**Automatic titrator with burette, for the bench**

**Who needs it**
- Quality-control and contract laboratories that titrate all day and repair their instruments themselves.
- 2,500 a year.

**What it must do**
- Dose 10 mL per filling, in steps of 1 µL or less, against up to 3 bar.
- Refill within 25 s, until it is ready to dose again.
- Change to another titrant within a minute, without tools.
- Protect light-sensitive titrants, with the filling still visible.
- Hold a 100 mL beaker with sample and probes, 0.5 kg in all.
- Stir it, also for methods that allow no stirrer from above.
- Operator's panel usable in front of the instrument or beside it; touched with up to 10 N.

**Limits**
- Instrument with cables, without panel and bottle: 420 mm wide, 400 mm deep, under a shelf at 520 mm, at any setting.
- 6.5 kg at most, complete.
- Doesn't tip on a 10° slope with full payload (IEC 61010-1).
- 24 V DC from an external adapter, 60 W at most.
- Daily splashes of dilute acid and alkali. A burette leak must not reach the electronics.

**Must fit**
- Electrodes with 12 mm shaft, NS 14.5 joint and BNC lead; dosing tips in NS 7.5 joints.
- Balances and printers (RS-232), USB, Ethernet.

**Service**
- A laboratory technician opens and closes it in 15 minutes with hand tools.
- Wearing pieces are replaced singly.

**Cost and supply**
- Works cost €1,000 without electrode and adapter, tools written off over five years.
- We assemble, turn and mill in house. Regular suppliers do sheet metal, castings, forgings, extrusions, plastics and rubber moulding, printed parts, springs, glass, plating, painting and circuit boards.

# The design

**What the 10 mL ask of the drive**

The cylinder's bore settles most of the drive. A 12 mm bore needs 88 mm of stroke, which makes both drive and glass 38 mm longer. A 20 mm bore needs only 32 mm, but 3 bar then pushes with 94 N. I take 15.96 mm: 200 mm² and 50 mm of stroke. Pressure gives 0.3 × 200 = 60 N. I estimate 70 N of friction in piston and wiper, so 130 N, and I size the structure for 150 N.

A ball screw would waste less torque, but the cost aim decides for a turned M8 × 1 stainless screw in bronze nuts. By my estimate it needs about 1 N mm per newton, and it locks itself, so there is no brake. Refilling at 2.5 mm/s means 150 rpm, where a bought 0.42 N m stepper still gives about 0.22 N m. I rate the drive at 180 N. Half steps, 400 a turn, move 2.5 µm, or 0.5 µL.

With the motor in line under the screw, everything on the deck would stand some 30 mm higher. I stand it beside the screw and drive through a 1:1 toothed belt. Two 608 bearings, preloaded by spacers of unequal length, hold the screw. The carriage runs on two 8 mm ground rods, 46 mm apart, and carries a hollow push rod over the screw.

**Burette above, leaks below**

With the drive above and the cylinder's port at the bottom, leaks would fall away from the mechanism, but air would collect under the piston and spoil small doses. I put the port at the top and the drive underneath, and deal with the leak. A PTFE wiper seals the push rod. The guide under the deck has a trough with a 1 mm collar round the rod, and drains through a spout, a funnel and a silicone hose to the rear wall. No board lies under the push rod.

The burette drops into a bay, slides 48 mm left and is locked by a quarter turn. The piston's button enters a T-slot in the push rod, and the valve's blade a slot in its shaft. Both slots have flared mouths. Dosing lifts the foot against two lips of the deck; the rear lip takes 93 of the 150 N on about 2.5 × 42 mm, 0.9 MPa. From the deck the force returns through the guide, two M3 screws and the bridge to the guide rods, so the case walls carry little of it.

Two leaf springs hold the foot up. Filling can pull harder than they push, and the foot then drops by 0.3 mm. Each fill therefore runs 0.8 mm below zero and back while the valve is still open to the bottle.

Check valves would save a motor, but they need pressure to open and can drip. I use a rotary valve: a grooved PTFE disc against a PTFE head. A spring presses with 230 N on a 220 mm² land, about 1 MPa against 0.3 MPa of liquid. Friction at the disc and its washer is 230 × (8.6 + 9.9) × 0.1 = 430 N mm. The gear motor gives 0.7 N m, and 1.5 N m at its peak; the slit coupling is rated at 2 N m.

**Getting the beaker off under a shelf**

The propeller reaches 84 mm below the beaker's rim, so the beaker must drop that far to come off. A stand fixed over the deck would have to be 82 mm higher. The rod stirrer would then end 1 mm under the shelf, with no room for tubes and cables to loop. I clamp the stand to the deck instead, with its post beside the right wall. The arm swings through 180° on a 12 mm steel post: outside, the beaker drops freely; inside, it hangs over a magnetic stirrer under the deck. Its bottom clears the deck by 2.5 mm and the raised marking ring by 1.7 mm. The post's 0.13 mm of play over 49.5 mm of bearing costs 0.3 mm of that at the beaker's far edge.

The rod stirrer has a 5 mN m brushed motor at 3,000 rpm, and the magnetic one 8 mN m at 1,200 rpm. Brushed motors serve the cost aim; whether their brushes last with all-day stirring must still be shown by a life test. The swivel is turned by hand against a friction washer under a 95 N spring.

**Materials and tools for 12,500 instruments**

Five years' output carries moulds, so the housing is one PBT-GF30 moulding with valve tower, burette lips and spill dams. Folded sheet would need all of these added. The chassis is 1.52 mm stainless sheet, cut by laser and bent; stamping tools would not pay. The drive frame is die-cast aluminium with its seats bored in one set-up, since milling a 57 × 139 × 56 mm block would turn most of it into chips. The bridge is laser-cut 6.35 mm plate, then machined. Threads in mouldings are cut afterwards, which saves unscrewing moulds.

What titrant touches is glass, PTFE, FEP and PFA; the O-ring that presses the piston's lips outward sits inside the PTFE. A red, clear sleeve shades the glass. The terminal is separate, on a cable: built into the front wall it could not stand beside the instrument. Its zinc cover gives it weight, and posts in its base back the display.

I buy motors, belt, pulleys, bearings, guide rods, glass, seals, display and connectors.

**Cables, assembly and opening the case**

The main board stands on the rear wall with its sockets through it. The drive board lies on the floor, and the isolated sensor board slides in from behind. Electrode, stirrer and terminal cables run outside to the rear, with slack for the swing.

The drive is built on its own, with the belt laid round loose pulleys before they go on their shafts. It sits on the chassis with 0.75 mm of float each way. The housing, already fitted with guide, lock and magnetic stirrer, comes down over it. The guide's spigot and a dowel centre the drive, and only then are its four screws tightened from below. Button, tag coil and magnetic stirrer connect through six spring pins, so no lead ties the housing down. To open it, the technician takes off burette and stand, undoes four case screws and two tie screws, and lifts.

The burette comes apart by threads and snaps, with a key for the valve's ring, so cylinder, piston or valve disc can be replaced singly.

In the stand head, three stainless screws through the drum's wall hold the probe plate, and three more the beaker seat under it. Welds would save the six screws, but worn tapers would then cost the whole head. The screw holes are drilled after moulding, which saves side cores.

**Check against the brief**

- 10 mL and 1 µL: 10 mL met, 200 mm² × 50 mm. The drive steps 0.5 µL, but the piston's lips may stick and slip, so the delivered step must be weighed.
- 3 bar: 130 N needed, 180 N available; friction is an estimate, to be tested. Behind a blocked tip the slow stepper, at 1.2 of its 1.7 A, can push with about 300 N, twice what the structure is sized for: its dosing current must come down.
- Refill in 25 s: 22.6 s calculated, 20.6 s for the piston with its take-up and 2 s for two valve turns. Ramps and settling come on top, so it must be timed.
- Titrant change in a minute: no tools needed; time to be tested.
- Light: the sleeve covers the windows; to be tested with real titrants.
- 0.5 kg payload: sag over the deck to be tested.
- Stirring: both ways provided; mixing to be tested.
- Panel: free placing met. A 10 N touch is backed with the feet folded; to be tested with them out.
- Space: width and depth met, about 361 mm with the arm straight out and 335 mm. The height is 456 mm with the head outside; over the deck the dispensing tube's loop rises further, to be tested under the shelf.
- Mass: met, 5.5 kg estimated.
- Tipping: on the level the main unit holds with 3.4 N m against 1.0 N m from the loaded head; 10° to be tested.
- 24 V: met. Power: stepper, both stirrers and terminal take 44 W. The stepper rests while the valve turns. Logic and accessory pumps are to be measured against 60 W. One pump at its socket's full 1 A would make it 68 W, so the controller must limit these ports.
- Splashes and leaks: to be tested, strong alkali on PBT above all.
- Electrodes, tips and ports: met, with three NS 14.5 seats that pass a 12 mm shaft, four NS 7.5 seats, three BNC inputs, and RS-232, USB and Ethernet sockets.
- Service in 15 minutes: to be tested.
- Wearing pieces singly: met for burette and stand head, missed for the rod stirrer. With worn tapers only the probe plate is replaced, after three screws; the beaker seat below it takes three more. The rod stirrer's motor is bonded to its coupling, so it is changed together with coupling and shaft. To mend this, the coupling needs a separable joint, such as a set screw.
- Cost: not costed, so €1,000 isn't shown; parts, labour and tools must be added up before release. Plain screw, brushed motors, laser-cut sheet and cut threads serve it.

Some weak spots stay open. Lost motion may reach 0.8 mm, which is all the take-up there is; it needs more, and for that a lower carriage stop than the present 1 mm under zero, and a lower wiper lip and collar, or the T-slot would dip into the wiper. The PTFE piston snaps over a barb with 4.3% of stretch, some of which stays, so its pull-off force must be measured. The drain leaves only 16 mm above the bench, so its waste vessel must be shallow or stand lower.

design.py (build123d, millimetres) builds the pieces and their assembly, and ends with product, the parts list, where each made piece names the folder of its shop programs. Its other words: bodies: what moves as one, the first standing still; joins: how the copies of a body hold; joints: a tree, each at 0 in the pose drawn; holds_by: the pair that keeps a setting, or hand, or load; lifted: off the floor for this move; stops: copies that meet at the end of a range; couples: gears, screws, belts and cables; cables: drawn only; order: each copy with the way it comes from, and how far; show: about six seconds of the product at work; comes_out: pulls right out; beside: lies by the product; in_place: wound, tied or threaded where it sits; yearly: how many are made in a year; spec: the ratings, loads, sizes and flows of such a product; drives: what moves each axis; tools: tool points with their payload. Part 1 of 5:

FILE: design.py
"""Benchtop potentiometric titrator: one burette drive, a swivelling stand with rod stirrer, and a cabled terminal."""

import math

from build123d import *


# Mouldings and sheet
DRAFT, DEEP_DRAFT, CAST_DRAFT = 1, 0.5, 1.5
WALL, THIN_WALL, RIB = 3, 2.5, 1.8
SHEET, BEND_R = 1.52, 1.52
BOARD_T = 1.6
M3_THREAD, M3_DRILLED = 7.5, 9.5
BOSS_D, PILOT_D, CLEAR_M3, CLEAR_M4, CLEAR_M6, CLINCH_D = 6.5, 2.4, 3.4, 4.5, 6.6, 4.2

# Case
CASE_W, CASE_D, RIM_Z, DECK_Z = 210, 246, 2, 185
UNDER_DECK = DECK_Z - WALL
CASE_CORNER, CASE_EDGE = 4, 1.5
SWEEP_X, SWEEP_R = -60, 110  # the front wall curves back toward the left corner
REAR_OPEN_W, REAR_OPEN_Z = 193, 172
CASE_SCREW_Y, CASE_SCREW_Z = (30, 215), 17
DECK_RIBS_Y, DECK_RIB_H = (30, 70, 140, 205), 7
GUSSETS_X, GUSSET_L, GUSSET_H = (-85, -30, 25, 80), 14, 9.5  # they back the top of the chassis' rear wall
CLIPS_AT, CLIP_SIZE, CLIP_WAY = [(66, 52), (30, 52)], 12, (4, 3)  # for the power button's lead
BUTTON_AT, BUTTON_HOLE = (83, 167), 19.2
BEZEL = [(44.5, 183.3), (44.5, 181), (83.5, 140.5), (83.5, 128), (103.6, 128), (103.2, 183.3)]
BEZEL_T, BEZEL_SUNK = 2.2, 0.8
SPARE_SEAT_AT, SEAT_CAP_D, SEAT_CAP_H = (-4, 52), 24, 4  # M6 seat for holders that stand flat on the deck, such as a Karl Fischer cell's
SEAT_BOSS_D, SEAT_HOLE, INSERT_D, INSERT_L, INSERT_THREAD = 14.5, 6.4, 8, 14, 12.5  # the inserts' ends are closed, so no spill gets into the case
SEAT_DAM = (18, 1.8, 1.5)  # outside, width and height of the dam under the cap, which also centres a holder
MARK_D, MARK_W, MARK_H = 60, 2.5, 0.8  # ring that marks the magnetic stirrer

# Chassis
FLOOR_Z = 4
FLOOR_TOP = FLOOR_Z + SHEET
CHASSIS_HALF, CHASSIS_FRONT, CHASSIS_REAR = 101.5, 4, 241
FLANGE_Y, FLANGE_TOP, REAR_TOP = (18, 230), 25, 180
CASE_FEET = [(x, y) for x in (-80, 80) for y in (24, 222)]
VENT_X, VENT_Z, VENT_PITCH, VENTS, VENT_SIZE = -48, 46, 6, 9, (2.5, 26)
SLOT_X, SLOT_Z, SLOT_SIZE, SLOT_SCREWS = (53, 81), 90, (22, 120), 136
SLOT_PLATE_SIZE, SLOT_SCREW_X = (27, 148), 3
CARRIER_L, CARRIER_H, CARRIER_X, CARRIER_RISE = 100, 119, -10.5, 24

# Burette guide and lock
PISTON_AT, VALVE_OFFSET = (-74, 135), 45
VALVE_AT = (PISTON_AT[0], PISTON_AT[1] + VALVE_OFFSET)
FOOT_W, FOOT_FRONT, FOOT_REAR, FOOT_H, FOOT_PLAY = 42, -36, 22.5, 8.7, 0.25
RAIL_W, RAIL_H = 3, 0.2  # two flat rails on the foot are the dosing datum, and the drafted roof between them lies lower
GUIDE_Z, BURETTE_Z = 173, UNDER_DECK - FOOT_H  # two leaf springs in the guide's floor hold the foot up against the deck's lips
LEAF_T, LEAF_W, LEAF_R, LEAF_SUNK, LEAF_FREE = 0.46, 5, 4, 2.6, (3, 6)  # 18 N each
LEAF_X, LEAF_SCREW_X, LEAF_HOLE = (-20, -13.5, 0, 18), -17, 2.4  # tail, root, crown and tip
LEAF_Y = (FOOT_FRONT + LEAF_W / 2 - 0.05, FOOT_REAR - LEAF_W / 2 + 0.05)
DATUM_D, DATUMS_X, DATUMS_Y = 3, (-14, 14), (-24, 10)  # ribs that the lock presses the foot against
BAY_X, BAY_W, LIP = 48, 46, 2.8  # the burette drops into the bay and slides left under the deck's lips
GUIDE_EARS = [(-22, -43.5), (32, -43.5), (64, -43.5), (-22, 30), (24, 30), (64, 30)]
GUIDE_PEGS, PEG_D, PILOT_PLAY = [(37, 30), (48, -43.5)], 4, 0.2  # the housing's pegs find a hole and a slot in the guide; every pilot has this play
GUIDE_WELLS, WELL_D, WELL_DEPTH, TIE_SEAL = [(-16.2, 0), (26, 16.2)], 8.2, 8.5, (7.5, 3.6, 1)  # the wells open into the trough, above its floor
TROUGH_W, TROUGH_L, TROUGH_DEPTH, TROUGH_FLOOR, DRAIN_X, SPOUT = 14, 50, 10.3, 2, 40, (6.4, 6)
GUTTER_X, GUTTER_W = 7, 3.5  # from each leaf spring's pocket to the trough
DRAIN_Z = GUIDE_Z - TROUGH_DEPTH - TROUGH_FLOOR
PILOT_SEAT, PILOT_L = (21, 3), 2.5  # the guide's spigot stands in the bridge, round the push rod
DOWEL_AT, DOWEL = (40, 19), (4, 12)  # and a dowel clocks it
ROD_COLLAR_H, WIPER_D, WIPER_FLOAT = 1, 14, 0.25
WIPER_SEAL, WIPER_GLAND, WIPER_SEAL_Z = (WIPER_D, 1.5), (16.5, 2.1), 160.5  # O-ring round the wiper, squeezed by 17%
FUNNEL_D, FUNNEL_WALL, FUNNEL_NECK, BARB_D, BARB_L = 17, 1.4, 14, 5.6, 10
DRAIN_HOSE, HOSE_BEND, HOSE_KNEES, OUTLET_Z, OUTLET_HOLE = (8, 5), 30, (100, 190), 16, 8  # its knees lie at this z and at this y
LOCK_AT, LOCK_D, LOCK_H, LOCK_TURN = (-74, 78), 34, 22.5, 90
LOCK_STEM, LOCK_SQUARE, CAM_HUB_R, CAM_TOP, CAM_T = 11, 7.6, 16.5, -6, 3.5
CAM_R, CAM_THROW, CAM_ANGLE, CAM_NOSE = 21.4, 3, 75, (62, 125)  # an eccentric, and the angles between which it stands out of the hub
SCALLOP_R, CLAMP_ANGLE = 30, 105  # the eccentric bears on the left flank of the foot's scallop, at a wedge of 3.6 degrees
LOCK_RESERVE = 25  # it is turned until it is tight, and has so many degrees, 0.4 mm, in hand for scatter and wear
LOCK_STOP, LOCK_GAP, LOCK_DAM = (12, 40, 4), 0.1, 1.4  # the stop lug's radius, arc and width
LOCK_SEAL, LOCK_GLAND = (10.5, 1.5), (13.45, 2.1)  # O-ring on the stem, squeezed by 15%: the knob turns with 0.1 N m
SEAL_RAMP, STEM_RAMP_L, PISTON_RAMP_L, PISTON_RAMP_R = 20, 0.6, 1.3, 0.2  # lead-ins for the O-rings on the knob's stem and in the piston, ISO 3601-2
TOWER_D, TOWER_TOP, TOWER_FLOOR, TOWER_SLOT = 35.5, 250, 231, (7, 7)
TOWER_SEAL, TOWER_BUSH, WEEP_W = (18, 3), (14, 6), 4  # outside and length of lip seal and bush

# Piston drive, from the top of its frame's plate
DRIVE_Z, PLATE_T = 40, 4
STROKE, LEAD, OVERRUN = 50, 1, 1
TAKE_UP = 0.8  # each fill runs so far under zero and comes back up with the valve still open to the bottle, so no play is counted as dosed
PLATE_X, PLATE_Y = (-24, 33), (-97, 42)
LEGS, LEG_D = [(x, y) for x in (-15.5, 24.5) for y in (-88.5, 33.5)], 14
LEG_THREAD, LUG_H = 7, 18
LEG_HOLE, LEG_WASHER = 5.5, (9, 4.3, 0.8)  # the drive floats on the chassis until the guide has centred it; its screws are tightened last, from below
BELT_PITCH, BELT_W, BELT_TEETH, PULLEY_TEETH = 2, 6, 79, 20
MOTOR_Y = -(BELT_TEETH - PULLEY_TEETH) * BELT_PITCH / 2
BELT_Z, PULLEY_L, PULLEY_HUB, PULLEY_BORE = -20.5, 16, 7, 5
NEMA_S, NEMA_L, NEMA_HOLES, NEMA_PILOT, NEMA_SHAFT_L, MOTOR_SLIDE = 42.3, 40, 31, 22, 24, 1  # NEMA 17
BEARING_D, BEARING_BORE, BEARING_W, BEARING_GAP = 22, 8, 7, 4  # 608
BEARING_Z = (-PLATE_T, -PLATE_T + BEARING_W + BEARING_GAP)
BOSS_TOP = BEARING_Z[1] + BEARING_W
BEARING_PRELOAD, RETAINER_GAP = 0.05, 0.4  # the outer spacer is so much longer than the inner; the retainer clamps the rings and stands clear of the frame
FRAME_TOP = BOSS_TOP - RETAINER_GAP
RETAINER_SCREWS, RETAINER_SIZE = [(x, y) for x in (-13, 13) for y in (-8.5, 8.5)], (34, 28)
SCREW_D, SCREW_END, SCREW_TOP, COLLAR_D, COLLAR_H, CENTRE_D, THIN_NUT = 8, -32, 95, 12, 3, 2, 4
DISC_D, DISC_T, DISC_SLOTS, DISC_TRACK = 36, 0.61, 32, 15
DISC_Z = BEARING_Z[0] - THIN_NUT - DISC_T
ROD_D, ROD_Y, ROD_BOSS_D = 8, 23, 14
CARRIAGE_Z, CARRIAGE_H, CARRIAGE_BORE, CARRIAGE_DEPTH = 22, 34, 14, 22
BUSH_D, BUSH_L, NUT_SCREW_X = 12, 16, 10.5
NUT_FLANGE, NUT_L, NUT_SPRING_L, BACK_NUT_L, KEYWAY_W = (27, 3), 7, 8, 6, 3.2
VANE_X, VANE_T = 22, 1.6
PUSH_D, PUSH_BORE, PUSH_THREAD_L, PUSH_LOCK_NUT = 12, 9, 20, 6
PUSH_Z = CARRIAGE_Z + CARRIAGE_DEPTH
PUSH_L = BURETTE_Z - DRIVE_Z - PUSH_Z  # the piston rod's shoulder stands on its end
PUSH_DEPTH, T_SLOT, T_SLOT_NECK = SCREW_TOP - PUSH_Z + 3, (7, 3.4), 3.6
BUTTON_DROP, BUTTON_D, BUTTON_T, BUTTON_NECK, BUTTON_PLAY = 7, 6.5, 2, 3.2, 0.06  # the chrome takes 0.016 of the play; the rest is 9 microlitres
T_SLOT_Z = PUSH_L - BUTTON_DROP + BUTTON_T + BUTTON_PLAY - T_SLOT[1]
LEAD_IN, PUSH_FLAT_R, MOUTH_W = 20, 4, 3.175  # the rod's end and the T-slot's mouth are flared by this angle
BRIDGE_Z, BRIDGE_T, ROD_SEAT = CARRIAGE_Z + CARRIAGE_H + PUSH_LOCK_NUT + STROKE + OVERRUN, 6.35, 3
BRIDGE_TOP = DRIVE_Z + BRIDGE_Z + BRIDGE_T
BRIDGE_X, BRIDGE_Y, BRIDGE_STEP = (-22, 53), (-31, 78), (33, 34)
CONTACTS_AT, CONTACTS, CONTACT_PITCH, CONTACT_EARS, CONTACT_HOLE = (36, -25), 6, 2.54, 24, 5  # spring pins for all that rides in the housing
WIPER_Z = BRIDGE_TOP - PILOT_SEAT[1]
WIPER_H = GUIDE_Z - TROUGH_DEPTH + ROD_COLLAR_H + 0.2 - WIPER_Z  # its lip stands over the collar, and under the lowest place of the T-slot
BARRIER_GAP, BARRIER_HOLES = (3, 6), [(9.5, -6.3), (9.5, 6.3)]

# Valve drive and magnetic stirrer
GEAR_D, GEAR_OFF, GEAR_L, GEAR_CAN, GEAR_SUNK, GEAR_SHAFT_L, GEAR_FLAT_L = 37, 7, 26.5, (34.5, 30.8), 0.85, 21, 12
GEAR_RING, GEAR_SCREW_ANGLES, GEAR_BOSS_HOLE = 31, (30, 150, 210), 12.5
FLAG_T, FLAG_W, FLAG_R, FLAG_TRACK, VALVE_TURN = 0.91, 6, 21, 18, 90
FLAG_HOLE = (6.02, 2.51)  # bore and flat: broached, it sits on the gear motor's 6 mm D-shaft without rocking
FLAG_EDGE = math.degrees(math.asin(FLAG_W / 2 / FLAG_TRACK))  # a barrier switches at the flag's edge
FLAG_Z = DRIVE_Z + BRIDGE_Z + GEAR_SUNK + GEAR_SHAFT_L - GEAR_FLAT_L
VALVE_SHAFT_D, VALVE_JOURNAL, SPIGOT_D, SPIGOT_FLAT = 12, 11.92, 8, 3
COUPLER_D, COUPLER_Z, COUPLER_H = 11.5, 236, 13.5  # the valve shaft's slotted head
COUPLER_SLOT, COUPLER_FLARE = (4.6, 6), (4.3, 2.5)  # width and depth; start and length of the 45 degree lead-in at each end
SLIT_COUPLING, SLIT_HUB, SLIT_SCREW_Z, SLIT_SCREW_L = (25, 31), 12, 4, 8  # it lets the valve's shaft follow the housing's bush without loading the motor's bearing
VALVE_SHAFT_Z = FLAG_Z + FLAG_T + SLIT_COUPLING[1]
VALVE_SHAFT_L, VALVE_STUB_L = COUPLER_Z - VALVE_SHAFT_Z, 8
MAGNET_MOTOR_Z, MAGNET_BOSS_R, MAGNET_BOSS_ANGLES, MAGNET_MOTOR_HOLES = 163, 27, (30, 150, 270), 16
MAGNET_D, MAGNET_H, MAGNET_R, ROTOR_Z, ROTOR_H = 10, 4, 11.5, 168, 12.5

# Burette, from the underside of its foot
BARREL_D, BARREL_WAIST, BARREL_BORE, BARREL_TOP, ARM_Z = 37, 35, (29.8, 31.5), 102, 82
WINDOW_Z, PILLAR_W, SHIELD_Z, SHIELD_SLIT, SHIELD_BORE = (20, 78), 18, (13.2, 81.6), 17.6, 34.76
PILLAR_RIB = 7
CAP_THREAD, CAP_PITCH, CAP_THREAD_Z, CAP_TOP, CAP_RIBS = 33, 1.5, 94, 122, 20
CAP_THREAD_END, BARREL_THREAD_Z = BARREL_TOP - 1.6, CAP_THREAD_Z - 2.5
GLASS_BORE, GLASS_D, GLASS_Z, GLASS_SHOULDER, NECK_D, PORT_Z = 15.96, 19.5, 6, (94, 98.5), 6.7, 109
RING_Z = (3, 11)
TAG_AT, TAG_D, TAG_T = (0, -24.2), 10, 2
TAG_Z = FOOT_H - THIN_WALL - TAG_T
PISTON_Z, PISTON_TIP = (28, 42.2), (1.5, 46)  # its cone ends the stroke 1.2 under the cylinder's roof, and leaves 0.45 mL
PISTON_D, LIP_D, LIP_W, LIPS_Z = 14.6, 16.05, 0.8, (29.5, 34, 36.5)
PISTON_ROD_D, CORE_D, CORE_Z = 11.4, 12.6, (29.5, 39.5)
CORE_BARB_D, CORE_BARB_Z = 13.1, (30, 30.7)  # the barb at the core's foot, and the ends of its flank
ENERGISER, ENERGISER_GROOVE = (9, 2), (9.4, 2.5)  # O-ring behind the two upper lips, squeezed by 20%
ENERGISER_Z = sum(LIPS_Z[1:]) / 2
CORE_VENT_D, CORE_VENT_Z = 1.5, PISTON_Z[0] + 0.5  # lets the air out of the piston as it is pushed over the O-ring
VALVE_D, VALVE_SHANK, VALVE_BOTTOM, VALVE_BORE = 37, 29, 77.5, 24
VALVE_KEY_W, VALVE_KEY_R, VALVE_KEY_Z, VALVE_KEY_PLAY = 4, 16, 85, 0.1  # two keys pass the valve's torque to the arm: 2.4 MPa at 1.5 N m
PORT_FLOOR = 7  # under the tube fittings, whose 200 N bulge the sealing face by less than the spring presses flat
VALVE_FACE = PORT_Z - PORT_FLOOR
HEAD_FLANGE, HEAD_FLAT, HEAD_NECK, HEAD_NOSE, HEAD_SEAT_Z, VALVE_RING_Z, VALVE_THREAD = 29, 13.5, 26, 23.6, 104.5, 114, 32
VALVE_THREAD_Z, RING_TOP, RING_BORE, NOTCHES, NOTCH_W, NOTCH_R, NOTCH_DEPTH = VALVE_RING_Z - 1.5, CAP_TOP - 0.3, 26.5, 6, 2.381, 13.6, 2
PORT_R, PORT_ANGLES, PASSAGE_D, PORT_THREAD_Z = 8.5, (270, 180, 0), 1.6, PORT_Z + 1.5  # cylinder, suction, dispensing
VALVE_DISC_D, VALVE_DISC_T, GROOVE_DEPTH, LAND_W, LAND_H = 23, 4.5, 1.2, 4.6, 0.5  # only the land bears: 230 N on 220 mm2, 1 MPa
LUG_R, LUGS, LUG_DEPTH = 8, ((135, 3.5), (315, 2.5)), 2.5  # angle and size; unlike, so the disc fits one way only
BLADE_STOP, BLADE_OVERRUN = (7.3, 12, 2), 4  # radius, arc and width of the rib that keeps the blade within its quarter turn
GROOVE_ANGLES = (PORT_ANGLES[1] - 4, PORT_ANGLES[0] + 4)  # it runs past both ports, for the play in gears and coupler
STEM_D, BLADE, BLADE_FLANGE = 14, (13, 4, 6.5), 2
VALVE_WASHER, THRUST_T, SPRING_SEAT_T = (22.6, 17), 0.5, 0.46
VALVE_SPRING_Z = (80, VALVE_FACE - VALVE_DISC_T - BLADE_FLANGE - THRUST_T - SPRING_SEAT_T)
CATCH_W, CATCH_Y, CATCH_BARB, CATCH_PLAY = 6, (-19.8, -18), 0.8, 0.9  # its sides stay clear of the arm, so it bears no torque
FITTING_D, FITTING_SHANK, FITTING_HEAD, FITTING_FLUTES, FITTING_THREAD_Z = 11, 17.5, 15, 12, (2.6, 15.5)
TUBE_D, LINER_D, LOOP_TOP, FLARE_D, FLARE_T = 6, 3, 176, 4.8, 0.5
SLEEVE_Z = PORT_Z + FLARE_T + FITTING_SHANK + 3

# Stand, from the seam of its column
STAND_AT, SEAM_Z, KNOB_X, BASE_DROP = (119.5, 167), 210, -47, 111
ARM_L, ARM_ANGLE, SWIVEL = 90, -43, (-94, 86)
COLUMN_D, ARM_TOP, ARM_H, ARM_W, COLLAR_TOP, CAP_H = 36, 92, 26, (31, 44), 95, 5
POST_D, POST_Z, SLEEVE_TOP, FRICTION, SWIVEL_STOP = 12, (-34, 67), 50, (21, 0.5), (13, 60, 3.6)
POST_HOLE = (13, 17)  # thread and drilled depth
KNOB_D, KNOB_H = 37, 19.5
DRUM_D, DRUM_Z, RING_THREAD, RING_PITCH, RING_THREAD_L, MOUTH_D = 80, 65, 70, 2, 11, 54
SEAT_FLANGE, RING_THREAD_Z = (73, 7), (-1, -13)
RING_H, RING_RIBS = 19.5, 16
CLAMP_RING_H, CLAMP_BEAD, LOOSE_RING_D, COLLET_ANGLE, COLLET_Z, SPACER_Z = 8, 0.45, 63.2, 20, -1.5, (-5, -10)  # where the cones begin and end
COLLET_NECK, COLLET_STEP, COLLET_SLIT = 60.4, -0.3, 6  # the slit lets its flange close to pass the seat's lip
SEAT_BORE, SEAT_LIP_D, SEAT_LIP_Z = 64.6, 61.6, (-2.4, -4.2)  # land and end of the lead-in of the lip that the collet hangs on
SEAT_GROOVE_Z = (COLLET_Z - 0.2, -0.2)  # for the collet's flange
DRUM_SCREW_ANGLES, DRUM_SCREW_Z = (-153, -73, 67), (6.5, 18)  # clear of the arm; the lower three hold the beaker seat, the upper three the probe plate
DRUM_SCREW_R, DRUM_SCREW_HOLE, SCREW_BLOCK_R = 39.2, 9.8, 28  # under the heads; depth of the holes; inner face of the blocks they end in
BEAKER_D, BEAKER_H, BEAKER_WALL, BEAKER_RIM, SAMPLE_H = (39.5, 55.5), 87.5, 1, (56.5, 6.3), 46
BEAKER_TICKS = (17, 31, 43, 54)  # 20 to 80 mL
PARK_X, PARK_D, PARK_COLLAR, PARK_DROP = 38.5, 16, (19, 19), 97
PARK_SEAT_L, PARK_RIB, PARK_GRIP = 10, (1.6, 5), 0.08  # three ribs hold the sleeve in the arm
TAPER, SEAT_L, NS_LARGE, NS_SMALL, PROBE_LEAN = math.degrees(math.atan(1 / 20)), 20, 14.5, 7.5, 2.3  # NS 14.5 and NS 7.5 tapers, 1:10
PROBE_Z = SEAM_Z + ARM_TOP - 1
SEATS = {"stirrer": (NS_LARGE, 0, 0), "electrode": (NS_LARGE, 17, -5), "spare": (NS_LARGE, 17, 100), "tip": (NS_SMALL, 19, 205),
         "second tip": (NS_SMALL, 19, 255), "third tip": (NS_SMALL, 19, 302), "fourth tip": (NS_SMALL, 19, 158)}  # size, radius, angle
STIRRER_OUTLINE = [(6, -24), (6.35, -20), (7.35, 0), (9, 0.6), (9, 8), (7.7, 10), (7.7, 40), (8.2, 50), (9.4, 63), (9.9, 72), (11.2, 130), (11.2, 134)]
STIRRER_TOP, STIRRER_MOTOR_Z, STIRRER_MOTOR, STIRRER_CABLE_Z, GROMMET_HOLE = 134, 94, (17, 27), 126, 6
STIRRER_SHAFT_D, STIRRER_SHAFT_Z, COUPLING, COUPLING_BORES = 3, (-42, 84), (6, 14), (2.97, 2.03)
SHAFT_FLAT, SHAFT_FLATS_Z, BUSH_SEAT_D, BUSH_SEAT_L = 1.1, ((-42, -32), (-29, -25.5)), 6, 9.6
PADDLE_Z, PADDLE_ROD_D, PADDLE_D, PADDLE_PITCH = (-110, -26), 7, 17, 40
LATCH_L = 8.5  # the propeller goes on and off with 5 to 13 N
ELECTRODE_D, ELECTRODE_DIP, ELECTRODE_HEAD_Z, ELECTRODE_TOP = 12, 98, (15, 48), 91
ADAPTER_H, TIP_DIP = 27, 98
GRIP_D, GRIP_L, GRIP_RAMP, GRIP_RAMP_L = LINER_D - 0.16, 3, 20, 0.6  # only this land at the adapter's foot grips the dosing tip, which slides through by hand
ADAPTER_FOOT = -SEAT_L * NS_SMALL / NS_LARGE
GRIP_TOP = ADAPTER_FOOT + GRIP_L

# Terminal, from the middle of its front edge on the bench
TERMINAL_AT, TERMINAL_W, TERMINAL_D, TERMINAL_CORNER = (54.5, -287), 183, 126, 4
FACE_Z, FACE_SLOPE, SKIRT_H, ZINC_WALL, UNDERSIDE_Z = 23, 16.5, 9.5, 1.8, 3.5
FOIL, SCREEN, SCREEN_Y, DISPLAY = (161, 127, 0.3), (115.5, 86.5), 66, (127, 98.4, 8.5)
OVAL_KEYS, OVAL_KEY, HOME_KEYS, HOME_KEY = [(-68.5, 104), (68.5, 104)], (14, 10), [(-68.5, 29), (68.5, 29)], (15, 13)
SHELL_SCREWS = [(x, y) for x in (-80, 80) for y in (14, 96)]
DISPLAY_POSTS = [(x, y) for x in (-56, 56) for y in (32, 98)]
TERMINAL_FEET = [(side * x, y) for side in (-1, 1) for x, y in ((64, 12), (78, 114))]
PIN_AT, PIN_D, PIN_L, FOLD, TILT_FOOT_T = (113, 7), 3, 126, 120, 5
LONG_FOOT, SHORT_FOOT, FOOT_EYE, FOOT_GAP, PIN_SCREWS = (106, 36), (84, 22), 10, 1.2, [(-61, 108.4), (61, 108.4)]
TRIM_L, TONGUE = 5, (2.4, 3.5)  # rubber edge trim on each tilt foot
CORD_AT, CORD_HOLE = (24, 24), 9
SOUND_AT, SOUND_SLOT, SOUND_PITCH, SOUND_SLOTS = (-58, 54), (22, 2.5), 5, 6

# Boards and their connectors
MAIN_AT, MAIN_SIZE, MAIN_STANDOFF = (-30, 96), (130, 148), 12
MAIN_HOLES = [(-60, -69), (60, -69), (-60, 69), (60, 69), (-60, 1), (60, 1), (-16, 23), (21, 45), (21, -21)]
PORTS = {"Serial socket": [(-40, 56), (-40, 34), (-40, 12), (-40, -10)],  # three serial ports and the TTL port
         "Round socket": [(2, 56), (2, 34), (2, 12)], "Terminal socket": [(2, -10)],  # the 24 V pump or stirrer ports don't take the terminal's plug
         "Network socket": [(40, 56), (40, 34)],  # Ethernet and CAN
         "USB host socket": [(40, 12)], "USB client socket": [(40, -10)], "Power socket": [(44, -34)]}
PORT_H, DSUB_POSTS, DSUB_LOCK, DSUB_SHELL, ROUND_PORT_D, POWER_PORT_D = 16.5, 25, 3.1, (18, 9), 13, 11
MINI_DIN, ROUND_PLUG = (ROUND_PORT_D, 9.5, 7.5), (12, 28, 9.5, 7.7, 7)
BOX_PORTS = {"Network socket": ((17, 17), (12, 8)), "USB host socket": ((14.5, 7), (12.5, 5.1)), "USB client socket": ((12, 11), (8.5, 7.8))}
PEG_HOLES = {"Network socket": [(5.715, 1.85, 3.25, 3.25), (7.875, -2.04, 1.65, 1.65)], "USB client socket": [(6.02, 0, 2.3, 2.3)],
             "USB host socket": [(6.57, 1.3, 1.3, 2.3), (0, -2.88, 1.3, 2.3)], "Serial socket": [(DSUB_POSTS / 2, 0, DSUB_LOCK, DSUB_LOCK)]}  # for pegs and shell legs, each side of the middle: x, y, width, length
DRIVER_AT, DRIVER_SIZE, DRIVER_STANDOFF = (15, 88), (90, 76), 10
DRIVER_HOLES = [(x, y) for x in (-40, 40) for y in (-33, 33)]
SENSOR_X, SENSOR_SIZE, SENSOR_STANDOFF, INPUT_AXIS = -49, (94, 110), 6, 6.5
SENSOR_HOLES = [(x, y) for x in (-42, 26) for y in (-33, 33)]
INPUTS = {"Coaxial socket": ((44, 22, 0), 12.7, 21), "Reference socket": ((-22,), 8, 4), "Temperature socket": ((-44,), 10, 5)}  # places, barrel, length
BNC_BUSH_L, BNC_D, BNC_STUDS = 8.5, 9.6, (2, 11, 4)  # IEC 61169-8: the studs' size, span and distance from the mouth
BNC_BODY, BNC_PIN, BNC_POSTS = (14.9, 14.7), 12.7, (7.62, 10.16, 2.01)  # Amphenol B6252: pin and posts from its face; the posts' span and holes
BNC_FLAT, BNC_PITCH, BNC_NUT = 5.6, 0.907, (16, 2.4)  # 1/2-28 UNEF bush, whose flat stands in a D-hole
ANTENNA_AT, ANTENNA_SIZE, ANTENNA_Z, TAG_COIL = (25, -33), (70, 38), 165.5, (16, 11, 2.5)
ANTENNA_SCREWS = [(15, -20.5), (55, -20.5), (34, -35)]  # from the piston's axis
KEYBOARD_AT, KEYBOARD_SIZE = (0, 82, 20), (92, 56)
KEYBOARD_HOLES = [(x, y) for x in (-40, 40) for y in (-23, 14)]
HEADER_PITCH, HEADER_W, HEADER_H, PLUG_TOP = 2.5, 5.8, 7, 10
HEADERS = {  # board, ways, x, y, turn; no plug fits a header near it that has another supply
    "stepper": ("drive", 4, -39, -20, 90), "disc": ("drive", 3, -39, -7.5, 90), "home": ("drive", 3, -39, 3.7, 90), "deck": ("drive", 6, -39, 18.8, 90),
    "valve": ("drive", 2, -29, 32, 0), "fill": ("drive", 3, -17, 32, 0), "dose": ("drive", 3, -4, 32, 0), "drive bus": ("drive", 7, 14, 32, 0),
    "to drive": ("main", 7, 18, -67, 0), "to sensor": ("main", 5, -8, -67, 0), "sensor bus": ("sensor", 5, -41, -10, 90),
    "magnets": ("antenna", 2, -26, -11, 0), "button": ("antenna", 3, -13, -11, 0), "cord": ("terminal", 6, 24, 6, 0),
    "display": ("terminal", 6, -4, 6, 0), "left keys": ("terminal", 3, -30, 22, 0), "right keys": ("terminal", 3, 30, 22, 0)}

CUT = Mode.SUBTRACT


def lean(height, angle=DRAFT):
    """How far a drafted wall moves in over its height."""
    return abs(height) * math.tan(math.radians(angle))


def polar(radius, angle, about=(0, 0)):
    return about[0] + radius * math.cos(math.radians(angle)), about[1] + radius * math.sin(math.radians(angle))


def turned(profile, mode=Mode.ADD):
    """Feature: a profile of (radius, z) revolved about z, at the current locations."""
    with BuildPart() as feature:
        with BuildSketch(Plane.XZ):
            Polygon(*profile, align=None)
        revolve(axis=Axis.Z)
    add(feature.part, mode=mode)


def boss(d, z0, z1, draft=0, mode=Mode.ADD):
    """Feature: a round boss, d across at z0, that narrows toward z1 by its draft."""
    turned([(0, z0), (d / 2, z0), (d / 2 - lean(z1 - z0, draft), z1), (0, z1)], mode)


def bore(d, z0, z1, draft=0):
    boss(d, z0, z1, draft, CUT)


def lead_in(d, z, way=-1, size=0.4):
    """Feature: a chamfer at the mouth of a bore that runs the given way from z."""
    turned([(0, z), (d / 2 + size, z), (d / 2 - size, z + 2 * way * size), (0, z + 2 * way * size)], CUT)


def prism(sketch, z0, z1, draft=0, mode=Mode.ADD):
    """Feature: a sketch laid at z0 and extruded to z1, narrowing by its draft."""
    with BuildPart() as feature:
        extrude(sketch, amount=abs(z1 - z0), dir=(0, 0, 1), taper=draft)
    solid = feature.part if z1 > z0 else feature.part.mirror(Plane.XY)
    add(solid.moved(Location((0, 0, z0))), mode=mode)


def pad(x0, x1, y0, y1, radius=0):
    """Sketch: a rectangle between two x and two y, with round corners."""
    with BuildSketch() as sketch:
        with Locations(((x0 + x1) / 2, (y0 + y1) / 2)):
            if radius:
                RectangleRounded(x1 - x0, y1 - y0, radius)
            else:
                Rectangle(x1 - x0, y1 - y0)
    return sketch.sketch


def centred(w, h, radius=0):
    return pad(-w / 2, w / 2, -h / 2, h / 2, radius)


def disc(d):
    with BuildSketch() as sketch:
        Circle(d / 2)
    return sketch.sketch


def outline(points, radius=0, grow=0):
    """Sketch: a polygon with round corners, grown all round."""
    with BuildSketch() as sketch:
        Polygon(*points, align=None)
        if radius:
            fillet(sketch.vertices(), radius)
        if grow:
            offset(amount=grow)
    return sketch.sketch


def obround(a, b, width):
    with BuildSketch() as sketch:
        SlotCenterPoint(((a[0] + b[0]) / 2, (a[1] + b[1]) / 2), b, width)
    return sketch.sketch


def arc_slot(radius, start, sweep, width):
    with BuildSketch() as sketch:
        with BuildLine(mode=Mode.PRIVATE) as path:
            CenterArc((0, 0), radius, start, sweep)
        SlotArc(path.edge(), width)
    return sketch.sketch


def stop_lug(radius, arc, width, middle):
    """Sketch: a curved lug that ends a turn."""
    return arc_slot(radius, middle - arc / 2, arc, width)


def stop_slot(radius, arc, width, first, travel):
    """Sketch: the way of a stop lug, with play at its sides but hardly any at its ends."""
    short = math.degrees(0.25 / radius)
    return arc_slot(radius, first - arc / 2 + short, travel + arc - 2 * short, width + 0.6)


def dee(d, flat, angle=90):
    """Sketch: a circle with a flat that faces the given way."""
    with BuildSketch() as sketch:
        Circle(d / 2)
        with Locations(Location(polar(flat, angle), angle)):
            Rectangle(d, d, align=(Align.MIN, Align.CENTER), mode=CUT)
    return sketch.sketch


def hexagon(across_flats):
    with BuildSketch() as sketch:
        RegularPolygon(across_flats / 2, 6, major_radius=False)
    return sketch.sketch


def screw_boss(root, end, depth, d=BOSS_D, pilot=PILOT_D):
    """Feature: a boss from a wall at z = root, cored from its end for a thread-forming screw."""
    boss(d, root, end, DRAFT)
    bore(pilot, end, end + math.copysign(depth, root - end), DEEP_DRAFT)


def tapped_hole(z, way):
    """Feature: a blind M3 hole that runs the given way from z."""
    bore(3, z, z + way * M3_THREAD)
    bore(2.5, z, z + way * M3_DRILLED)


def facing(origin, z_dir, x_dir=None):
    """A place whose z points the given way."""
    return Plane(origin, x_dir=x_dir, z_dir=z_dir).location


def at(xy, z, turn=0):
    return Location((*xy, z), (0, 0, turn))


def wall_x(z):
    """The outside of the right wall at a height."""
    return CASE_W / 2 - lean(z - RIM_Z, DEEP_DRAFT)


def face_z(y):
    """The terminal's face at a distance from its front."""
    return FACE_Z + lean(y, FACE_SLOPE)


def on_antenna(x, y):
    """A place under the burette guide, as it lies on the antenna board, which faces down."""
    return ANTENNA_AT[0] - x, y - ANTENNA_AT[1]


# Places
FLIP = Location((0, 0, 0), (180, 0, 0))
FRONT = Location((0, 0, RIM_Z), (90 - DEEP_DRAFT, 0, 0)) * Location((0, -RIM_Z, 0))  # x across, y up, z out of the front wall
REAR = Plane.XZ.offset(SHEET - CHASSIS_REAR).location  # on the inside of the rear wall, z into the case
SIDE_SCREWS = [facing((side * wall_x(CASE_SCREW_Z), y, CASE_SCREW_Z), (side, 0, 0)) for side in (-1, 1) for y in CASE_SCREW_Y]
DRIVE, GUIDE, BURETTE, VALVE = at(PISTON_AT, DRIVE_Z), at(PISTON_AT, GUIDE_Z), at(PISTON_AT, BURETTE_Z), at(VALVE_AT, BURETTE_Z)
STAND, ARM = at(STAND_AT, SEAM_Z), at(STAND_AT, SEAM_Z, ARM_ANGLE)
HEAD_AT, MARK_AT = polar(ARM_L, ARM_ANGLE, STAND_AT), polar(ARM_L, ARM_ANGLE + SWIVEL[0], STAND_AT)
SEAT_AT = (STAND_AT[0] + KNOB_X, STAND_AT[1])
SEAT_PLACES = {name: at(polar(r, a), 0, a) * Location((0, 0, 0), (0, PROBE_LEAN if r else 0, 0)) for name, (_, r, a) in SEATS.items()}
STIRRER, ELECTRODE, TIP = (at(HEAD_AT, PROBE_Z) * SEAT_PLACES[name] for name in ("stirrer", "electrode", "tip"))
CAM_AT = polar(CAM_THROW, CAM_ANGLE)
SCALLOP_AT = polar(CAM_R - SCALLOP_R, CLAMP_ANGLE, (CAM_AT[0], CAM_AT[1] + LOCK_AT[1] - PISTON_AT[1]))
DRUM = at(HEAD_AT, SEAM_Z + DRUM_Z)
DRUM_SCREWS = [facing((*polar(DRUM_SCREW_R, a), z), (*polar(1, a), 0)) for z in DRUM_SCREW_Z for a in DRUM_SCREW_ANGLES]  # as seen from the drum
TERMINAL, FACE = at(TERMINAL_AT, 0), Location((0, 0, FACE_Z), (FACE_SLOPE, 0, 0))
CARD = Plane.YZ.offset(SLOT_X[0] + CARRIER_X).location * Location((CHASSIS_REAR, SLOT_Z, 0))
BOARDS = {"main": REAR * at(MAIN_AT, MAIN_STANDOFF - SHEET), "drive": at(DRIVER_AT, FLOOR_Z + DRIVER_STANDOFF),
          "sensor": CARD * at((SENSOR_X, 0), SENSOR_STANDOFF), "terminal": TERMINAL * Location(KEYBOARD_AT),
          "antenna": at(PISTON_AT, ANTENNA_Z) * at(ANTENNA_AT, 0) * Location((0, 0, 0), (0, 180, 0))}
HEADER_PLACES = {name: BOARDS[board] * at((x, y), BOARD_T, turn) for name, (board, _, x, y, turn) in HEADERS.items()}
DISC_BARRIER = at((DISC_TRACK, 0), -PLATE_T) * FLIP
HOME_BARRIER = facing((VANE_X, sum(BARRIER_GAP) / 2 - ROD_Y, CARRIAGE_Z + OVERRUN), (0, -1, 0), (0, 0, -1))
VALVE_BARRIERS = [at(polar(FLAG_TRACK, a, (0, VALVE_OFFSET)), BRIDGE_T, a) for a in (-FLAG_EDGE, VALVE_TURN + FLAG_EDGE)]
BRIDGE = DRIVE * at((0, 0), BRIDGE_Z)
BARRIERS = [DRIVE * DISC_BARRIER, DRIVE * HOME_BARRIER, *(BRIDGE * place for place in VALVE_BARRIERS)]
MOTOR_SCREWS = [(x * NEMA_HOLES / 2, MOTOR_Y + y * NEMA_HOLES / 2) for x in (-1, 1) for y in (-1, 1)]
GEAR_SCREWS = [polar(GEAR_RING / 2, a, (0, VALVE_OFFSET + GEAR_OFF)) for a in GEAR_SCREW_ANGLES]
PLATE_SCREWS = [(x + SLOT_SCREW_X, SLOT_Z + side * SLOT_SCREWS / 2) for x in SLOT_X for side in (-1, 1)]
PORT_PLACES = [polar(PORT_R, a) for a in PORT_ANGLES]
ANTENNA_HOLES = [on_antenna(*place) for place in ANTENNA_SCREWS]
CONTACT_SCREWS = [(CONTACTS_AT[0] + side * CONTACT_EARS / 2, CONTACTS_AT[1]) for side in (-1, 1)]
OUTLET_AT = (PISTON_AT[0] + DRAIN_X, OUTLET_Z)


# Case


def case_plan(inset, corner):
    """Sketch: the case from above, at its rim."""
    half = CASE_W / 2 - inset
    sweep = math.asin((half + SWEEP_X) / (SWEEP_R - inset))
    with BuildSketch() as plan:
        with BuildLine():
            arc = RadiusArc((-half, SWEEP_R - (SWEEP_R - inset) * math.cos(sweep)), (SWEEP_X, inset), inset - SWEEP_R)
            Polyline(arc @ 1, (half, inset), (half, CASE_D - inset), (-half, CASE_D - inset), arc @ 0)
        make_face()
        fillet([v for v in plan.vertices() if abs(v.X) > half - 1], corner)
    return plan.sketch


def guide_opening():
    """Sketch: the bay, and the narrower way whose lips hold the burette's foot down."""
    front, rear = FOOT_FRONT - FOOT_PLAY, FOOT_REAR + FOOT_PLAY
    left, step, right = -FOOT_W / 2 - FOOT_PLAY, BAY_X - BAY_W / 2, BAY_X + BAY_W / 2
    return outline([(left, front + LIP), (step, front + LIP), (step, front), (right, front), (right, rear), (step, rear), (step, rear - LIP), (left, rear - LIP)], 1)


def rear_opening(mode=CUT):
    """Feature: the gap in the rear wall, which the chassis closes."""
    prism(pad(-REAR_OPEN_W / 2, REAR_OPEN_W / 2, CASE_D - 10, CASE_D + 10), RIM_Z, REAR_OPEN_Z, DEEP_DRAFT, mode)


def wall_gusset():
    """It stands in front of the chassis' rear wall, which its chamfer leads in."""
    rear = CHASSIS_REAR - SHEET - 0.1
    with BuildPart() as gusset:
        prism(pad(-RIB / 2, RIB / 2, rear - GUSSET_L, rear), UNDER_DECK, UNDER_DECK - GUSSET_H, DRAFT)
        chamfer(gusset.edges().group_by(Axis.Z)[0].filter_by(Axis.X), 3)
    return gusset.part


def make_housing():
    with BuildPart() as housing:
        prism(case_plan(0, CASE_CORNER), RIM_Z, DECK_Z, DEEP_DRAFT)
        fillet(housing.edges().group_by(Axis.Z)[-1], CASE_EDGE)
        prism(case_plan(WALL, CASE_CORNER - 1.5), RIM_Z, UNDER_DECK, DEEP_DRAFT, CUT)
        rear_opening()
        for y in DECK_RIBS_Y:
            left = PISTON_AT[0] + BAY_X + BAY_W / 2 + 8 if 60 < y < 180 else PISTON_AT[0] + TOWER_D / 2
            prism(pad(left, wall_x(DECK_Z) - WALL / 2, y - RIB / 2, y + RIB / 2) if y > 60 else pad(left, BEZEL[0][0], y - RIB / 2, y + RIB / 2),
                  UNDER_DECK, UNDER_DECK - DECK_RIB_H, DRAFT)
        gusset = wall_gusset()
        with Locations(*[(x, 0) for x in GUSSETS_X]):
            add(gusset)
        with Locations(PISTON_AT):
            prism(guide_opening(), DECK_Z, UNDER_DECK, mode=CUT)
            with Locations(*GUIDE_EARS):
                screw_boss(UNDER_DECK, GUIDE_Z, UNDER_DECK - GUIDE_Z)
            with Locations(*GUIDE_PEGS):
                boss(PEG_D + 0.4, UNDER_DECK, GUIDE_Z + 0.5, DRAFT)
                turned([(0, GUIDE_Z + 0.5), (PEG_D / 2, GUIDE_Z + 0.5), (PEG_D / 2, GUIDE_Z - 2.4), (PEG_D / 2 - 0.7, GUIDE_Z - 4), (0, GUIDE_Z - 4)])
        with Locations(VALVE_AT):  # tower for the valve's shaft
            boss(TOWER_D, DECK_Z, TOWER_TOP, DEEP_DRAFT)
            turned([(0, DECK_Z), (TOWER_D / 2 + 1.5, DECK_Z), (TOWER_D / 2 + 1.3, DECK_Z + 1.2), (TOWER_D / 2 - 0.5, DECK_Z + 2.2), (0, DECK_Z + 2.2)])
            bore(TOWER_D - 2 * THIN_WALL, UNDER_DECK, TOWER_FLOOR - WALL, DEEP_DRAFT)
            bore(TOWER_D - 2 * THIN_WALL - 0.5, TOWER_TOP, TOWER_FLOOR, DRAFT)
            boss(TOWER_BUSH[0] + 5, TOWER_FLOOR - WALL, TOWER_FLOOR - TOWER_BUSH[1], DRAFT)
            bore(TOWER_BUSH[0] - 0.1, TOWER_FLOOR, TOWER_FLOOR - TOWER_BUSH[1])
            boss(TOWER_SEAL[0] + 4, TOWER_FLOOR, TOWER_FLOOR + 1 + TOWER_SEAL[1], DRAFT)  # the lip seal stands above the cup's floor
            bore(TOWER_SEAL[0], TOWER_FLOOR + 1, TOWER_TOP)
            bore(VALVE_SHAFT_D + 0.6, TOWER_FLOOR, TOWER_TOP)
            prism(pad(TOWER_SEAL[0] / 2 + 3, TOWER_D, -WEEP_W / 2, WEEP_W / 2), TOWER_TOP, TOWER_FLOOR, DRAFT, CUT)  # drips leave the cup here, outside the case
            prism(centred(TOWER_D + 4, TOWER_SLOT[0]), TOWER_TOP, TOWER_TOP - TOWER_SLOT[1], 3 * DRAFT, CUT)
        with Locations(at(LOCK_AT, DECK_Z)):
            boss(LOCK_D + 4, 0, LOCK_DAM, 10 * DRAFT)
            bore(LOCK_D + 1, LOCK_DAM, 0)
            boss(LOCK_GLAND[0] + 4, -WALL, CAM_TOP + LOCK_GAP, DRAFT)
            bore(LOCK_STEM + 0.25, 0, CAM_TOP, DEEP_DRAFT)
            bore(LOCK_GLAND[0], CAM_TOP, CAM_TOP + LOCK_GLAND[1])
            prism(stop_lug(*LOCK_STOP, 270), -WALL, CAM_TOP - CAM_T, 0.6)
        with Locations(MARK_AT):
            turned([(MARK_D / 2 - MARK_W, DECK_Z), (MARK_D / 2, DECK_Z), (MARK_D / 2 - 0.4, DECK_Z + MARK_H), (MARK_D / 2 - MARK_W + 0.8, DECK_Z + MARK_H)])
            with Locations(*[polar(MAGNET_BOSS_R, a) for a in MAGNET_BOSS_ANGLES]):
                screw_boss(UNDER_DECK, MAGNET_MOTOR_Z + SHEET, UNDER_DECK - MAGNET_MOTOR_Z - SHEET)
        with Locations(SEAT_AT, SPARE_SEAT_AT):  # the stand's seat, and the capped one for accessories
            boss(SEAT_BOSS_D, UNDER_DECK, UNDER_DECK - INSERT_L, DRAFT)
            for gusset in (centred(2.4 * SEAT_BOSS_D, RIB), centred(RIB, 2.4 * SEAT_BOSS_D)):
                prism(gusset, UNDER_DECK, UNDER_DECK - DECK_RIB_H, DRAFT)
            bore(INSERT_D, UNDER_DECK - INSERT_L, UNDER_DECK)
            bore(SEAT_HOLE, DECK_Z, UNDER_DECK)
            lead_in(SEAT_HOLE, DECK_Z, size=0.8)
        with Locations(at(SPARE_SEAT_AT, DECK_Z)):
            r, (wide, high) = SEAT_DAM[0] / 2, SEAT_DAM[1:]
            turned([(r - wide, 0), (r, 0), (r - 0.2, high), (r - wide + 0.2, high)])
        with Locations(FRONT):
            prism(outline(BEZEL[:-2] + [(CASE_W, BEZEL[-2][1]), (CASE_W, BEZEL[-1][1])], 0.8, 0.2), 1, -BEZEL_SUNK, mode=CUT)
            with Locations(BUTTON_AT):
                bore(BUTTON_HOLE + 0.4, 0, -WALL - 0.5, 3 * DRAFT)
        with Locations(*SIDE_SCREWS):
            turned([(0, 1), (3.5, 1), (3.5, 0.15), (CLEAR_M3 / 2, -1.65), (CLEAR_M3 / 2, -WALL - 0.5), (0, -WALL - 0.5)], CUT)
    return housing.part


def make_bezel():
    with BuildPart() as bezel:
        with Locations((-BUTTON_AT[0], -BUTTON_AT[1])):
            prism(outline(BEZEL, 0.8), 0, BEZEL_T, 5 * DRAFT)
        bore(BUTTON_HOLE, BEZEL_T, 0)
    return bezel.part

def make_seat_cap():
    """Its stem is slit into four fingers, which hold with 10 N; a nail lifts it at the notch."""
    roof, tip = SEAT_CAP_H - 2, 0.2 - WALL
    with BuildPart() as cap:
        boss(SEAT_CAP_D, 0, SEAT_CAP_H, 3 * DRAFT)
        fillet(cap.edges().group_by(Axis.Z)[-1], 1.5)
        bore(SEAT_CAP_D - 4, 0, roof, 3 * DRAFT)
        boss(SEAT_HOLE + 0.2, roof, tip)
        chamfer(cap.edges().group_by(Axis.Z)[0], 0.4)
        bore(SEAT_HOLE - 2, tip, roof, DRAFT)
        for slit in (centred(SEAT_HOLE + 2, 1.3), centred(1.3, SEAT_HOLE + 2)):
            prism(slit, tip, roof, DRAFT, CUT)
        prism(pad(-4, 4, SEAT_CAP_D / 3, SEAT_CAP_D), 0, 1.2, 10 * DRAFT, CUT)  # notch at the rear
    return cap.part


def make_guide():
    """The tray under the deck in which the burette's foot slides. Floor, spring pockets and screw wells all drain into the trough for the piston's button."""
    x0, x1, y0, y1 = -FOOT_W / 2 - FOOT_PLAY, BAY_X + BAY_W / 2, FOOT_FRONT - FOOT_PLAY, FOOT_REAR + FOOT_PLAY
    top, bridge, trough, gland = (z - GUIDE_Z for z in (UNDER_DECK, BRIDGE_TOP, DRAIN_Z, WIPER_SEAL_Z + WIPER_GLAND[1] / 2))
    pilot, pilot_end, collar = (PILOT_SEAT[0] - PILOT_PLAY) / 2, bridge - PILOT_L, ROD_COLLAR_H - TROUGH_DEPTH
    with BuildPart() as guide:
        prism(pad(x0 - THIN_WALL, x1 + THIN_WALL, y0 - THIN_WALL, y1 + THIN_WALL, 3), 0, top, DRAFT)
        prism(pad(x0 - THIN_WALL, x1 + THIN_WALL, y0 - THIN_WALL, y1 + THIN_WALL, 3), 0, -THIN_WALL)
        for x, y in GUIDE_EARS + GUIDE_PEGS:
            prism(obround((x, y), (x + 1.5, y0 + 4 if y < 0 else y1 - 4), 8), 0, -THIN_WALL)
        prism(pad(x0 - 0.1, x1 + 0.1, y0 - 0.1, y1 + 0.1, 1), top, 0, DEEP_DRAFT, CUT)
        prism(pad(-17, 17, y0 - 5, y0 + 2), top, DECK_Z + CAM_TOP - CAM_T - GUIDE_Z - 0.5, 3 * DRAFT, CUT)  # the lock cam's way
        off = DATUM_D / 2 - lean(top, DEEP_DRAFT)
        with Locations(*[(x, FOOT_REAR + off) for x in DATUMS_X], *[(-FOOT_W / 2 - off, y) for y in DATUMS_Y]):
            boss(DATUM_D, 0, top, DEEP_DRAFT)
        prism(pad(GUTTER_X - GUTTER_W / 2 - 2, GUTTER_X + GUTTER_W / 2 + 2, *LEAF_Y), -THIN_WALL, -LEAF_SUNK - 2, DRAFT)
        with Locations(*[(0, y) for y in LEAF_Y]):  # pockets of the leaf springs
            prism(pad(LEAF_X[0] - 2.3, LEAF_X[-1] + 3, -LEAF_W / 2 - 2.1, LEAF_W / 2 + 2.1, 2), -THIN_WALL, -LEAF_SUNK - 2, DRAFT)
            prism(pad(LEAF_X[0] - 0.3, LEAF_X[-1] + 1, -LEAF_W / 2 - 0.12, LEAF_W / 2 + 0.12), 0, -LEAF_SUNK, DEEP_DRAFT, CUT)
            with Locations((LEAF_SCREW_X, 0)):
                boss(5, -LEAF_SUNK - 2, -LEAF_SUNK - 8, DRAFT)
                bore(1.8, -LEAF_SUNK, -LEAF_SUNK - 6.6, DEEP_DRAFT)
        prism(obround((0, 0), (TROUGH_L, 0), TROUGH_W + 2 * THIN_WALL + 4), -THIN_WALL, trough, DRAFT)
        with Locations(*GUIDE_WELLS):
            boss(WELL_D + 4, -THIN_WALL, -WELL_DEPTH - 2, DRAFT)
            boss(WELL_D, -WELL_DEPTH - 2, bridge, DRAFT)
            bore(WELL_D, 0, -WELL_DEPTH, DRAFT)
            bore(CLEAR_M3, bridge, -WELL_DEPTH, DEEP_DRAFT)
        prism(obround((0, 0), (TROUGH_L, 0), TROUGH_W + 4), 0, -TROUGH_DEPTH, DRAFT, CUT)
        for x, y in GUIDE_WELLS:
            prism(obround((x, y), (max(x, 0), 0), GUTTER_W + 0.5), 0, -WELL_DEPTH, DRAFT, CUT)
        prism(pad(GUTTER_X - GUTTER_W / 2, GUTTER_X + GUTTER_W / 2, *LEAF_Y), 0, -LEAF_SUNK, 3 * DRAFT, CUT)
        turned([(0, pilot_end), (pilot - 0.5, pilot_end), (pilot, pilot_end + 0.5), (pilot, bridge), (pilot + 0.05, trough), (0, trough)])
        boss(WIPER_D + 4.6, -TROUGH_DEPTH, collar, 10 * DRAFT)  # the collar keeps what lies in the trough off the push rod
        bore(WIPER_GLAND[0] + lean(gland - pilot_end), pilot_end, gland, DEEP_DRAFT)
        lead_in(WIPER_GLAND[0], pilot_end, 1, 0.5)
        bore(WIPER_D + 2 * WIPER_FLOAT, gland, collar)
        with Locations(at(DOWEL_AT, 0, math.degrees(math.atan2(DOWEL_AT[1], DOWEL_AT[0])))):
            boss(DOWEL[0] + 5, -THIN_WALL, bridge + 0.5, DRAFT)
            prism(obround((-0.3, 0), (0.3, 0), DOWEL[0] + PILOT_PLAY), bridge + 0.5, -THIN_WALL - 1, DEEP_DRAFT / 2, CUT)
            lead_in(DOWEL[0] + 0.9, bridge + 0.5, 1, 0.45)
        with Locations((DRAIN_X, 0)):
            boss(SPOUT[0], trough, trough - SPOUT[1], DRAFT)
            bore(3.6, -TROUGH_DEPTH, trough - SPOUT[1], DRAFT)
        with Locations(*GUIDE_EARS):
            bore(CLEAR_M3, 0, -THIN_WALL)
        with Locations(GUIDE_PEGS[0]):
            bore(PEG_D + PILOT_PLAY, 0, -THIN_WALL)
        with Locations(GUIDE_PEGS[1]):
            along = Vector(GUIDE_PEGS[0]).sub(GUIDE_PEGS[1]).normalized() * 0.4
            prism(obround((-along.X, -along.Y), (along.X, along.Y), PEG_D + PILOT_PLAY), 0, -THIN_WALL, mode=CUT)
        with Locations(*ANTENNA_SCREWS):
            screw_boss(-THIN_WALL, ANTENNA_Z - GUIDE_Z, 5.8, 5, 1.8)
    return guide.part


def leaf_line():
    """The corners of the foot spring's middle line, as (x, z) over its pocket's floor."""
    low, crown = LEAF_T / 2, LEAF_SUNK + BURETTE_Z - GUIDE_Z - LEAF_T / 2 + 0.07
    return list(zip(LEAF_X, (low, low, crown, low)))


def make_foot_spring():
    """The burette's foot rides up its slope, and is then held against the lips that take the dosing force."""
    with BuildPart() as leaf:
        with BuildSketch(Plane.XZ):
            with BuildLine():
                FilletPolyline(*leaf_line(), radius=LEAF_R + LEAF_T / 2)
            trace(line_width=LEAF_T)
        extrude(amount=LEAF_W / 2, both=True)
        with Locations((LEAF_SCREW_X, 0)):
            bore(LEAF_HOLE, 0, LEAF_T)
    return leaf.part


def make_drain_funnel():
    """It hangs in the bridge; the guide's spout finds its mouth as the housing comes down."""
    r, neck, bore_r, end = FUNNEL_D / 2 + 0.1, BARB_D / 2, BARB_D / 2 - 1.1, -FUNNEL_NECK - BARB_L
    with BuildPart() as funnel:
        turned([(r + 1.5, 0), (r + 1.5, 1.2), (r - FUNNEL_WALL, 1.2), (r - FUNNEL_WALL - 0.2, 0.5 - BRIDGE_T), (bore_r + 0.1, 0.5 - FUNNEL_NECK), (bore_r - 0.1, end),
                (neck - 0.3, end), (neck, -FUNNEL_NECK), (r - 0.06, -BRIDGE_T), (r, 0)])
    return funnel.part


def make_lock_knob():
    with BuildPart() as knob:
        boss(LOCK_D, LOCK_GAP, LOCK_H, DRAFT)
        fillet(knob.edges().group_by(Axis.Z)[-1], 2)
        bore(LOCK_D - 2 * THIN_WALL, LOCK_GAP, LOCK_H - THIN_WALL, DRAFT)
        boss(LOCK_STEM + 0.35, LOCK_H - THIN_WALL, CAM_TOP, DEEP_DRAFT)
        stem_end = knob.faces().sort_by(Axis.Z)[0]
        chamfer(stem_end.edges(), lean(STEM_RAMP_L, SEAL_RAMP), STEM_RAMP_L, reference=stem_end)
        prism(centred(LOCK_SQUARE, LOCK_SQUARE, 0.8), CAM_TOP, CAM_TOP - 2.9)
        bore(2.9, CAM_TOP - 2.9, LOCK_H - THIN_WALL, DEEP_DRAFT)
    return knob.part


def make_lock_cam():
    """A self-locking eccentric: 0.3 N m at the knob clamps the burette's foot on the guide's rear and left ribs with 30 N."""
    first, last = CAM_NOSE
    with BuildPart() as cam:
        with BuildSketch(mode=Mode.PRIVATE) as plan:
            with BuildLine():
                nose = CenterArc(CAM_AT, CAM_R, first, last - first)
                Polyline(nose @ 1, (0, -6), nose @ 0)
            make_face()
            Circle(CAM_HUB_R)
            fillet([v for v in plan.vertices() if v.Y > 1], 2)
        prism(plan.sketch, 0, -CAM_T, DRAFT)
        boss(LOCK_STEM + 4, -CAM_T, -CAM_T - 2, DRAFT)
        prism(centred(LOCK_SQUARE + 0.2, LOCK_SQUARE + 0.2, 0.6), 0, -3, mode=CUT)
        bore(3.8, -3, -CAM_T - 2)
        prism(stop_slot(*LOCK_STOP, 270 - LOCK_RESERVE, LOCK_TURN + LOCK_RESERVE), 0, -CAM_T, 0.6, CUT)
    return cam.part


def dsub_outline(w, h):
    return outline([(-w / 2 - 0.8, h / 2), (-w / 2 + 0.8, -h / 2), (w / 2 - 0.8, -h / 2), (w / 2 + 0.8, h / 2)], 2)


def sheet_bend(start, outward, length):
    """Feature: a quarter bend upward, whose outside leaves the flat at start."""
    with BuildPart() as bend:
        with BuildSketch(Plane(start, x_dir=outward, z_dir=Vector(outward).cross(Vector(0, 0, 1)))):
            with Locations((0, BEND_R + SHEET)):
                Circle(BEND_R + SHEET)
                Circle(BEND_R, mode=CUT)
            Rectangle(BEND_R + SHEET, BEND_R + SHEET, align=(Align.MIN, Align.MIN), mode=Mode.INTERSECT)
        extrude(amount=length / 2, both=True)
    add(bend.part)


def make_chassis():
    outer = BEND_R + SHEET
    half, rear, knee = CHASSIS_HALF - outer, CHASSIS_REAR - outer, FLOOR_Z + outer
    with BuildPart() as chassis:
        with BuildSketch(Plane.XY.offset(FLOOR_Z)):
            Polygon((SWEEP_X, CHASSIS_FRONT), (half, CHASSIS_FRONT), (half, rear), (-half, rear), (-half, CHASSIS_FRONT + 8), align=None)
            with Locations(PISTON_AT):
                with Locations(*LEGS):
                    Circle(LEG_HOLE / 2, mode=CUT)
                with Locations(*MOTOR_SCREWS):  # a key reaches the stepper's screws through these, to tension the belt
                    Circle(3.5, mode=CUT)
            with Locations(DRIVER_AT):
                with Locations(*DRIVER_HOLES):
                    Circle(CLINCH_D / 2, mode=CUT)
            with Locations((DRIVER_AT[0], CHASSIS_FRONT + 26)):
                with GridLocations(VENT_PITCH, 0, 2 * VENTS, 1):
                    SlotOverall(VENT_SIZE[1], VENT_SIZE[0], rotation=90, mode=CUT)
        extrude(amount=SHEET)
        for side in (-1, 1):
            sheet_bend((side * half, sum(FLANGE_Y) / 2, FLOOR_Z), (side, 0, 0), FLANGE_Y[1] - FLANGE_Y[0])
            with BuildSketch(Plane.YZ.offset(side * (CHASSIS_HALF - SHEET / 2))) as flange:
                add(pad(*FLANGE_Y, knee, FLANGE_TOP))
                fillet(flange.vertices().group_by(Axis.Y)[-1], 3)
                with Locations(*[(y, CASE_SCREW_Z) for y in CASE_SCREW_Y]):
                    Circle(CLINCH_D / 2, mode=CUT)
            extrude(amount=SHEET / 2, both=True)
        sheet_bend((0, rear, FLOOR_Z), (0, 1, 0), 2 * half)
        with BuildSketch(Plane(REAR)) as wall:
            add(pad(-half, half, knee, REAR_TOP))
            fillet(wall.vertices().group_by(Axis.Y)[-1], 3)
            with Locations(MAIN_AT):
                with Locations(*MAIN_HOLES):
                    Circle(CLINCH_D / 2, mode=CUT)
                with Locations(*PORTS["Serial socket"]):
                    add(dsub_outline(DSUB_SHELL[0] + 0.6, DSUB_SHELL[1] + 0.6), mode=CUT)
                    SlotCenterToCenter(DSUB_POSTS, 5.4, mode=CUT)
                with Locations(*PORTS["Round socket"], *PORTS["Terminal socket"]):
                    Circle(ROUND_PORT_D / 2 + 0.4, mode=CUT)
                with Locations(*PORTS["Power socket"]):
                    Circle(POWER_PORT_D / 2 + 0.4, mode=CUT)
                for name, ((w, h), _) in BOX_PORTS.items():
                    with Locations(*PORTS[name]):
                        RectangleRounded(w + 0.8, h + 0.8, 0.5, mode=CUT)
            with Locations(OUTLET_AT):
                Circle(OUTLET_HOLE / 2, mode=CUT)
            with Locations((VENT_X, VENT_Z)):
                with GridLocations(VENT_PITCH, 0, VENTS, 1):
                    SlotOverall(VENT_SIZE[1], VENT_SIZE[0], rotation=90, mode=CUT)
            with Locations(*[(x, SLOT_Z) for x in SLOT_X]):
                RectangleRounded(*SLOT_SIZE, 0.5, mode=CUT)
            with Locations(*PLATE_SCREWS):
                Circle(CLINCH_D / 2, mode=CUT)
        extrude(amount=-SHEET)
    return chassis.part
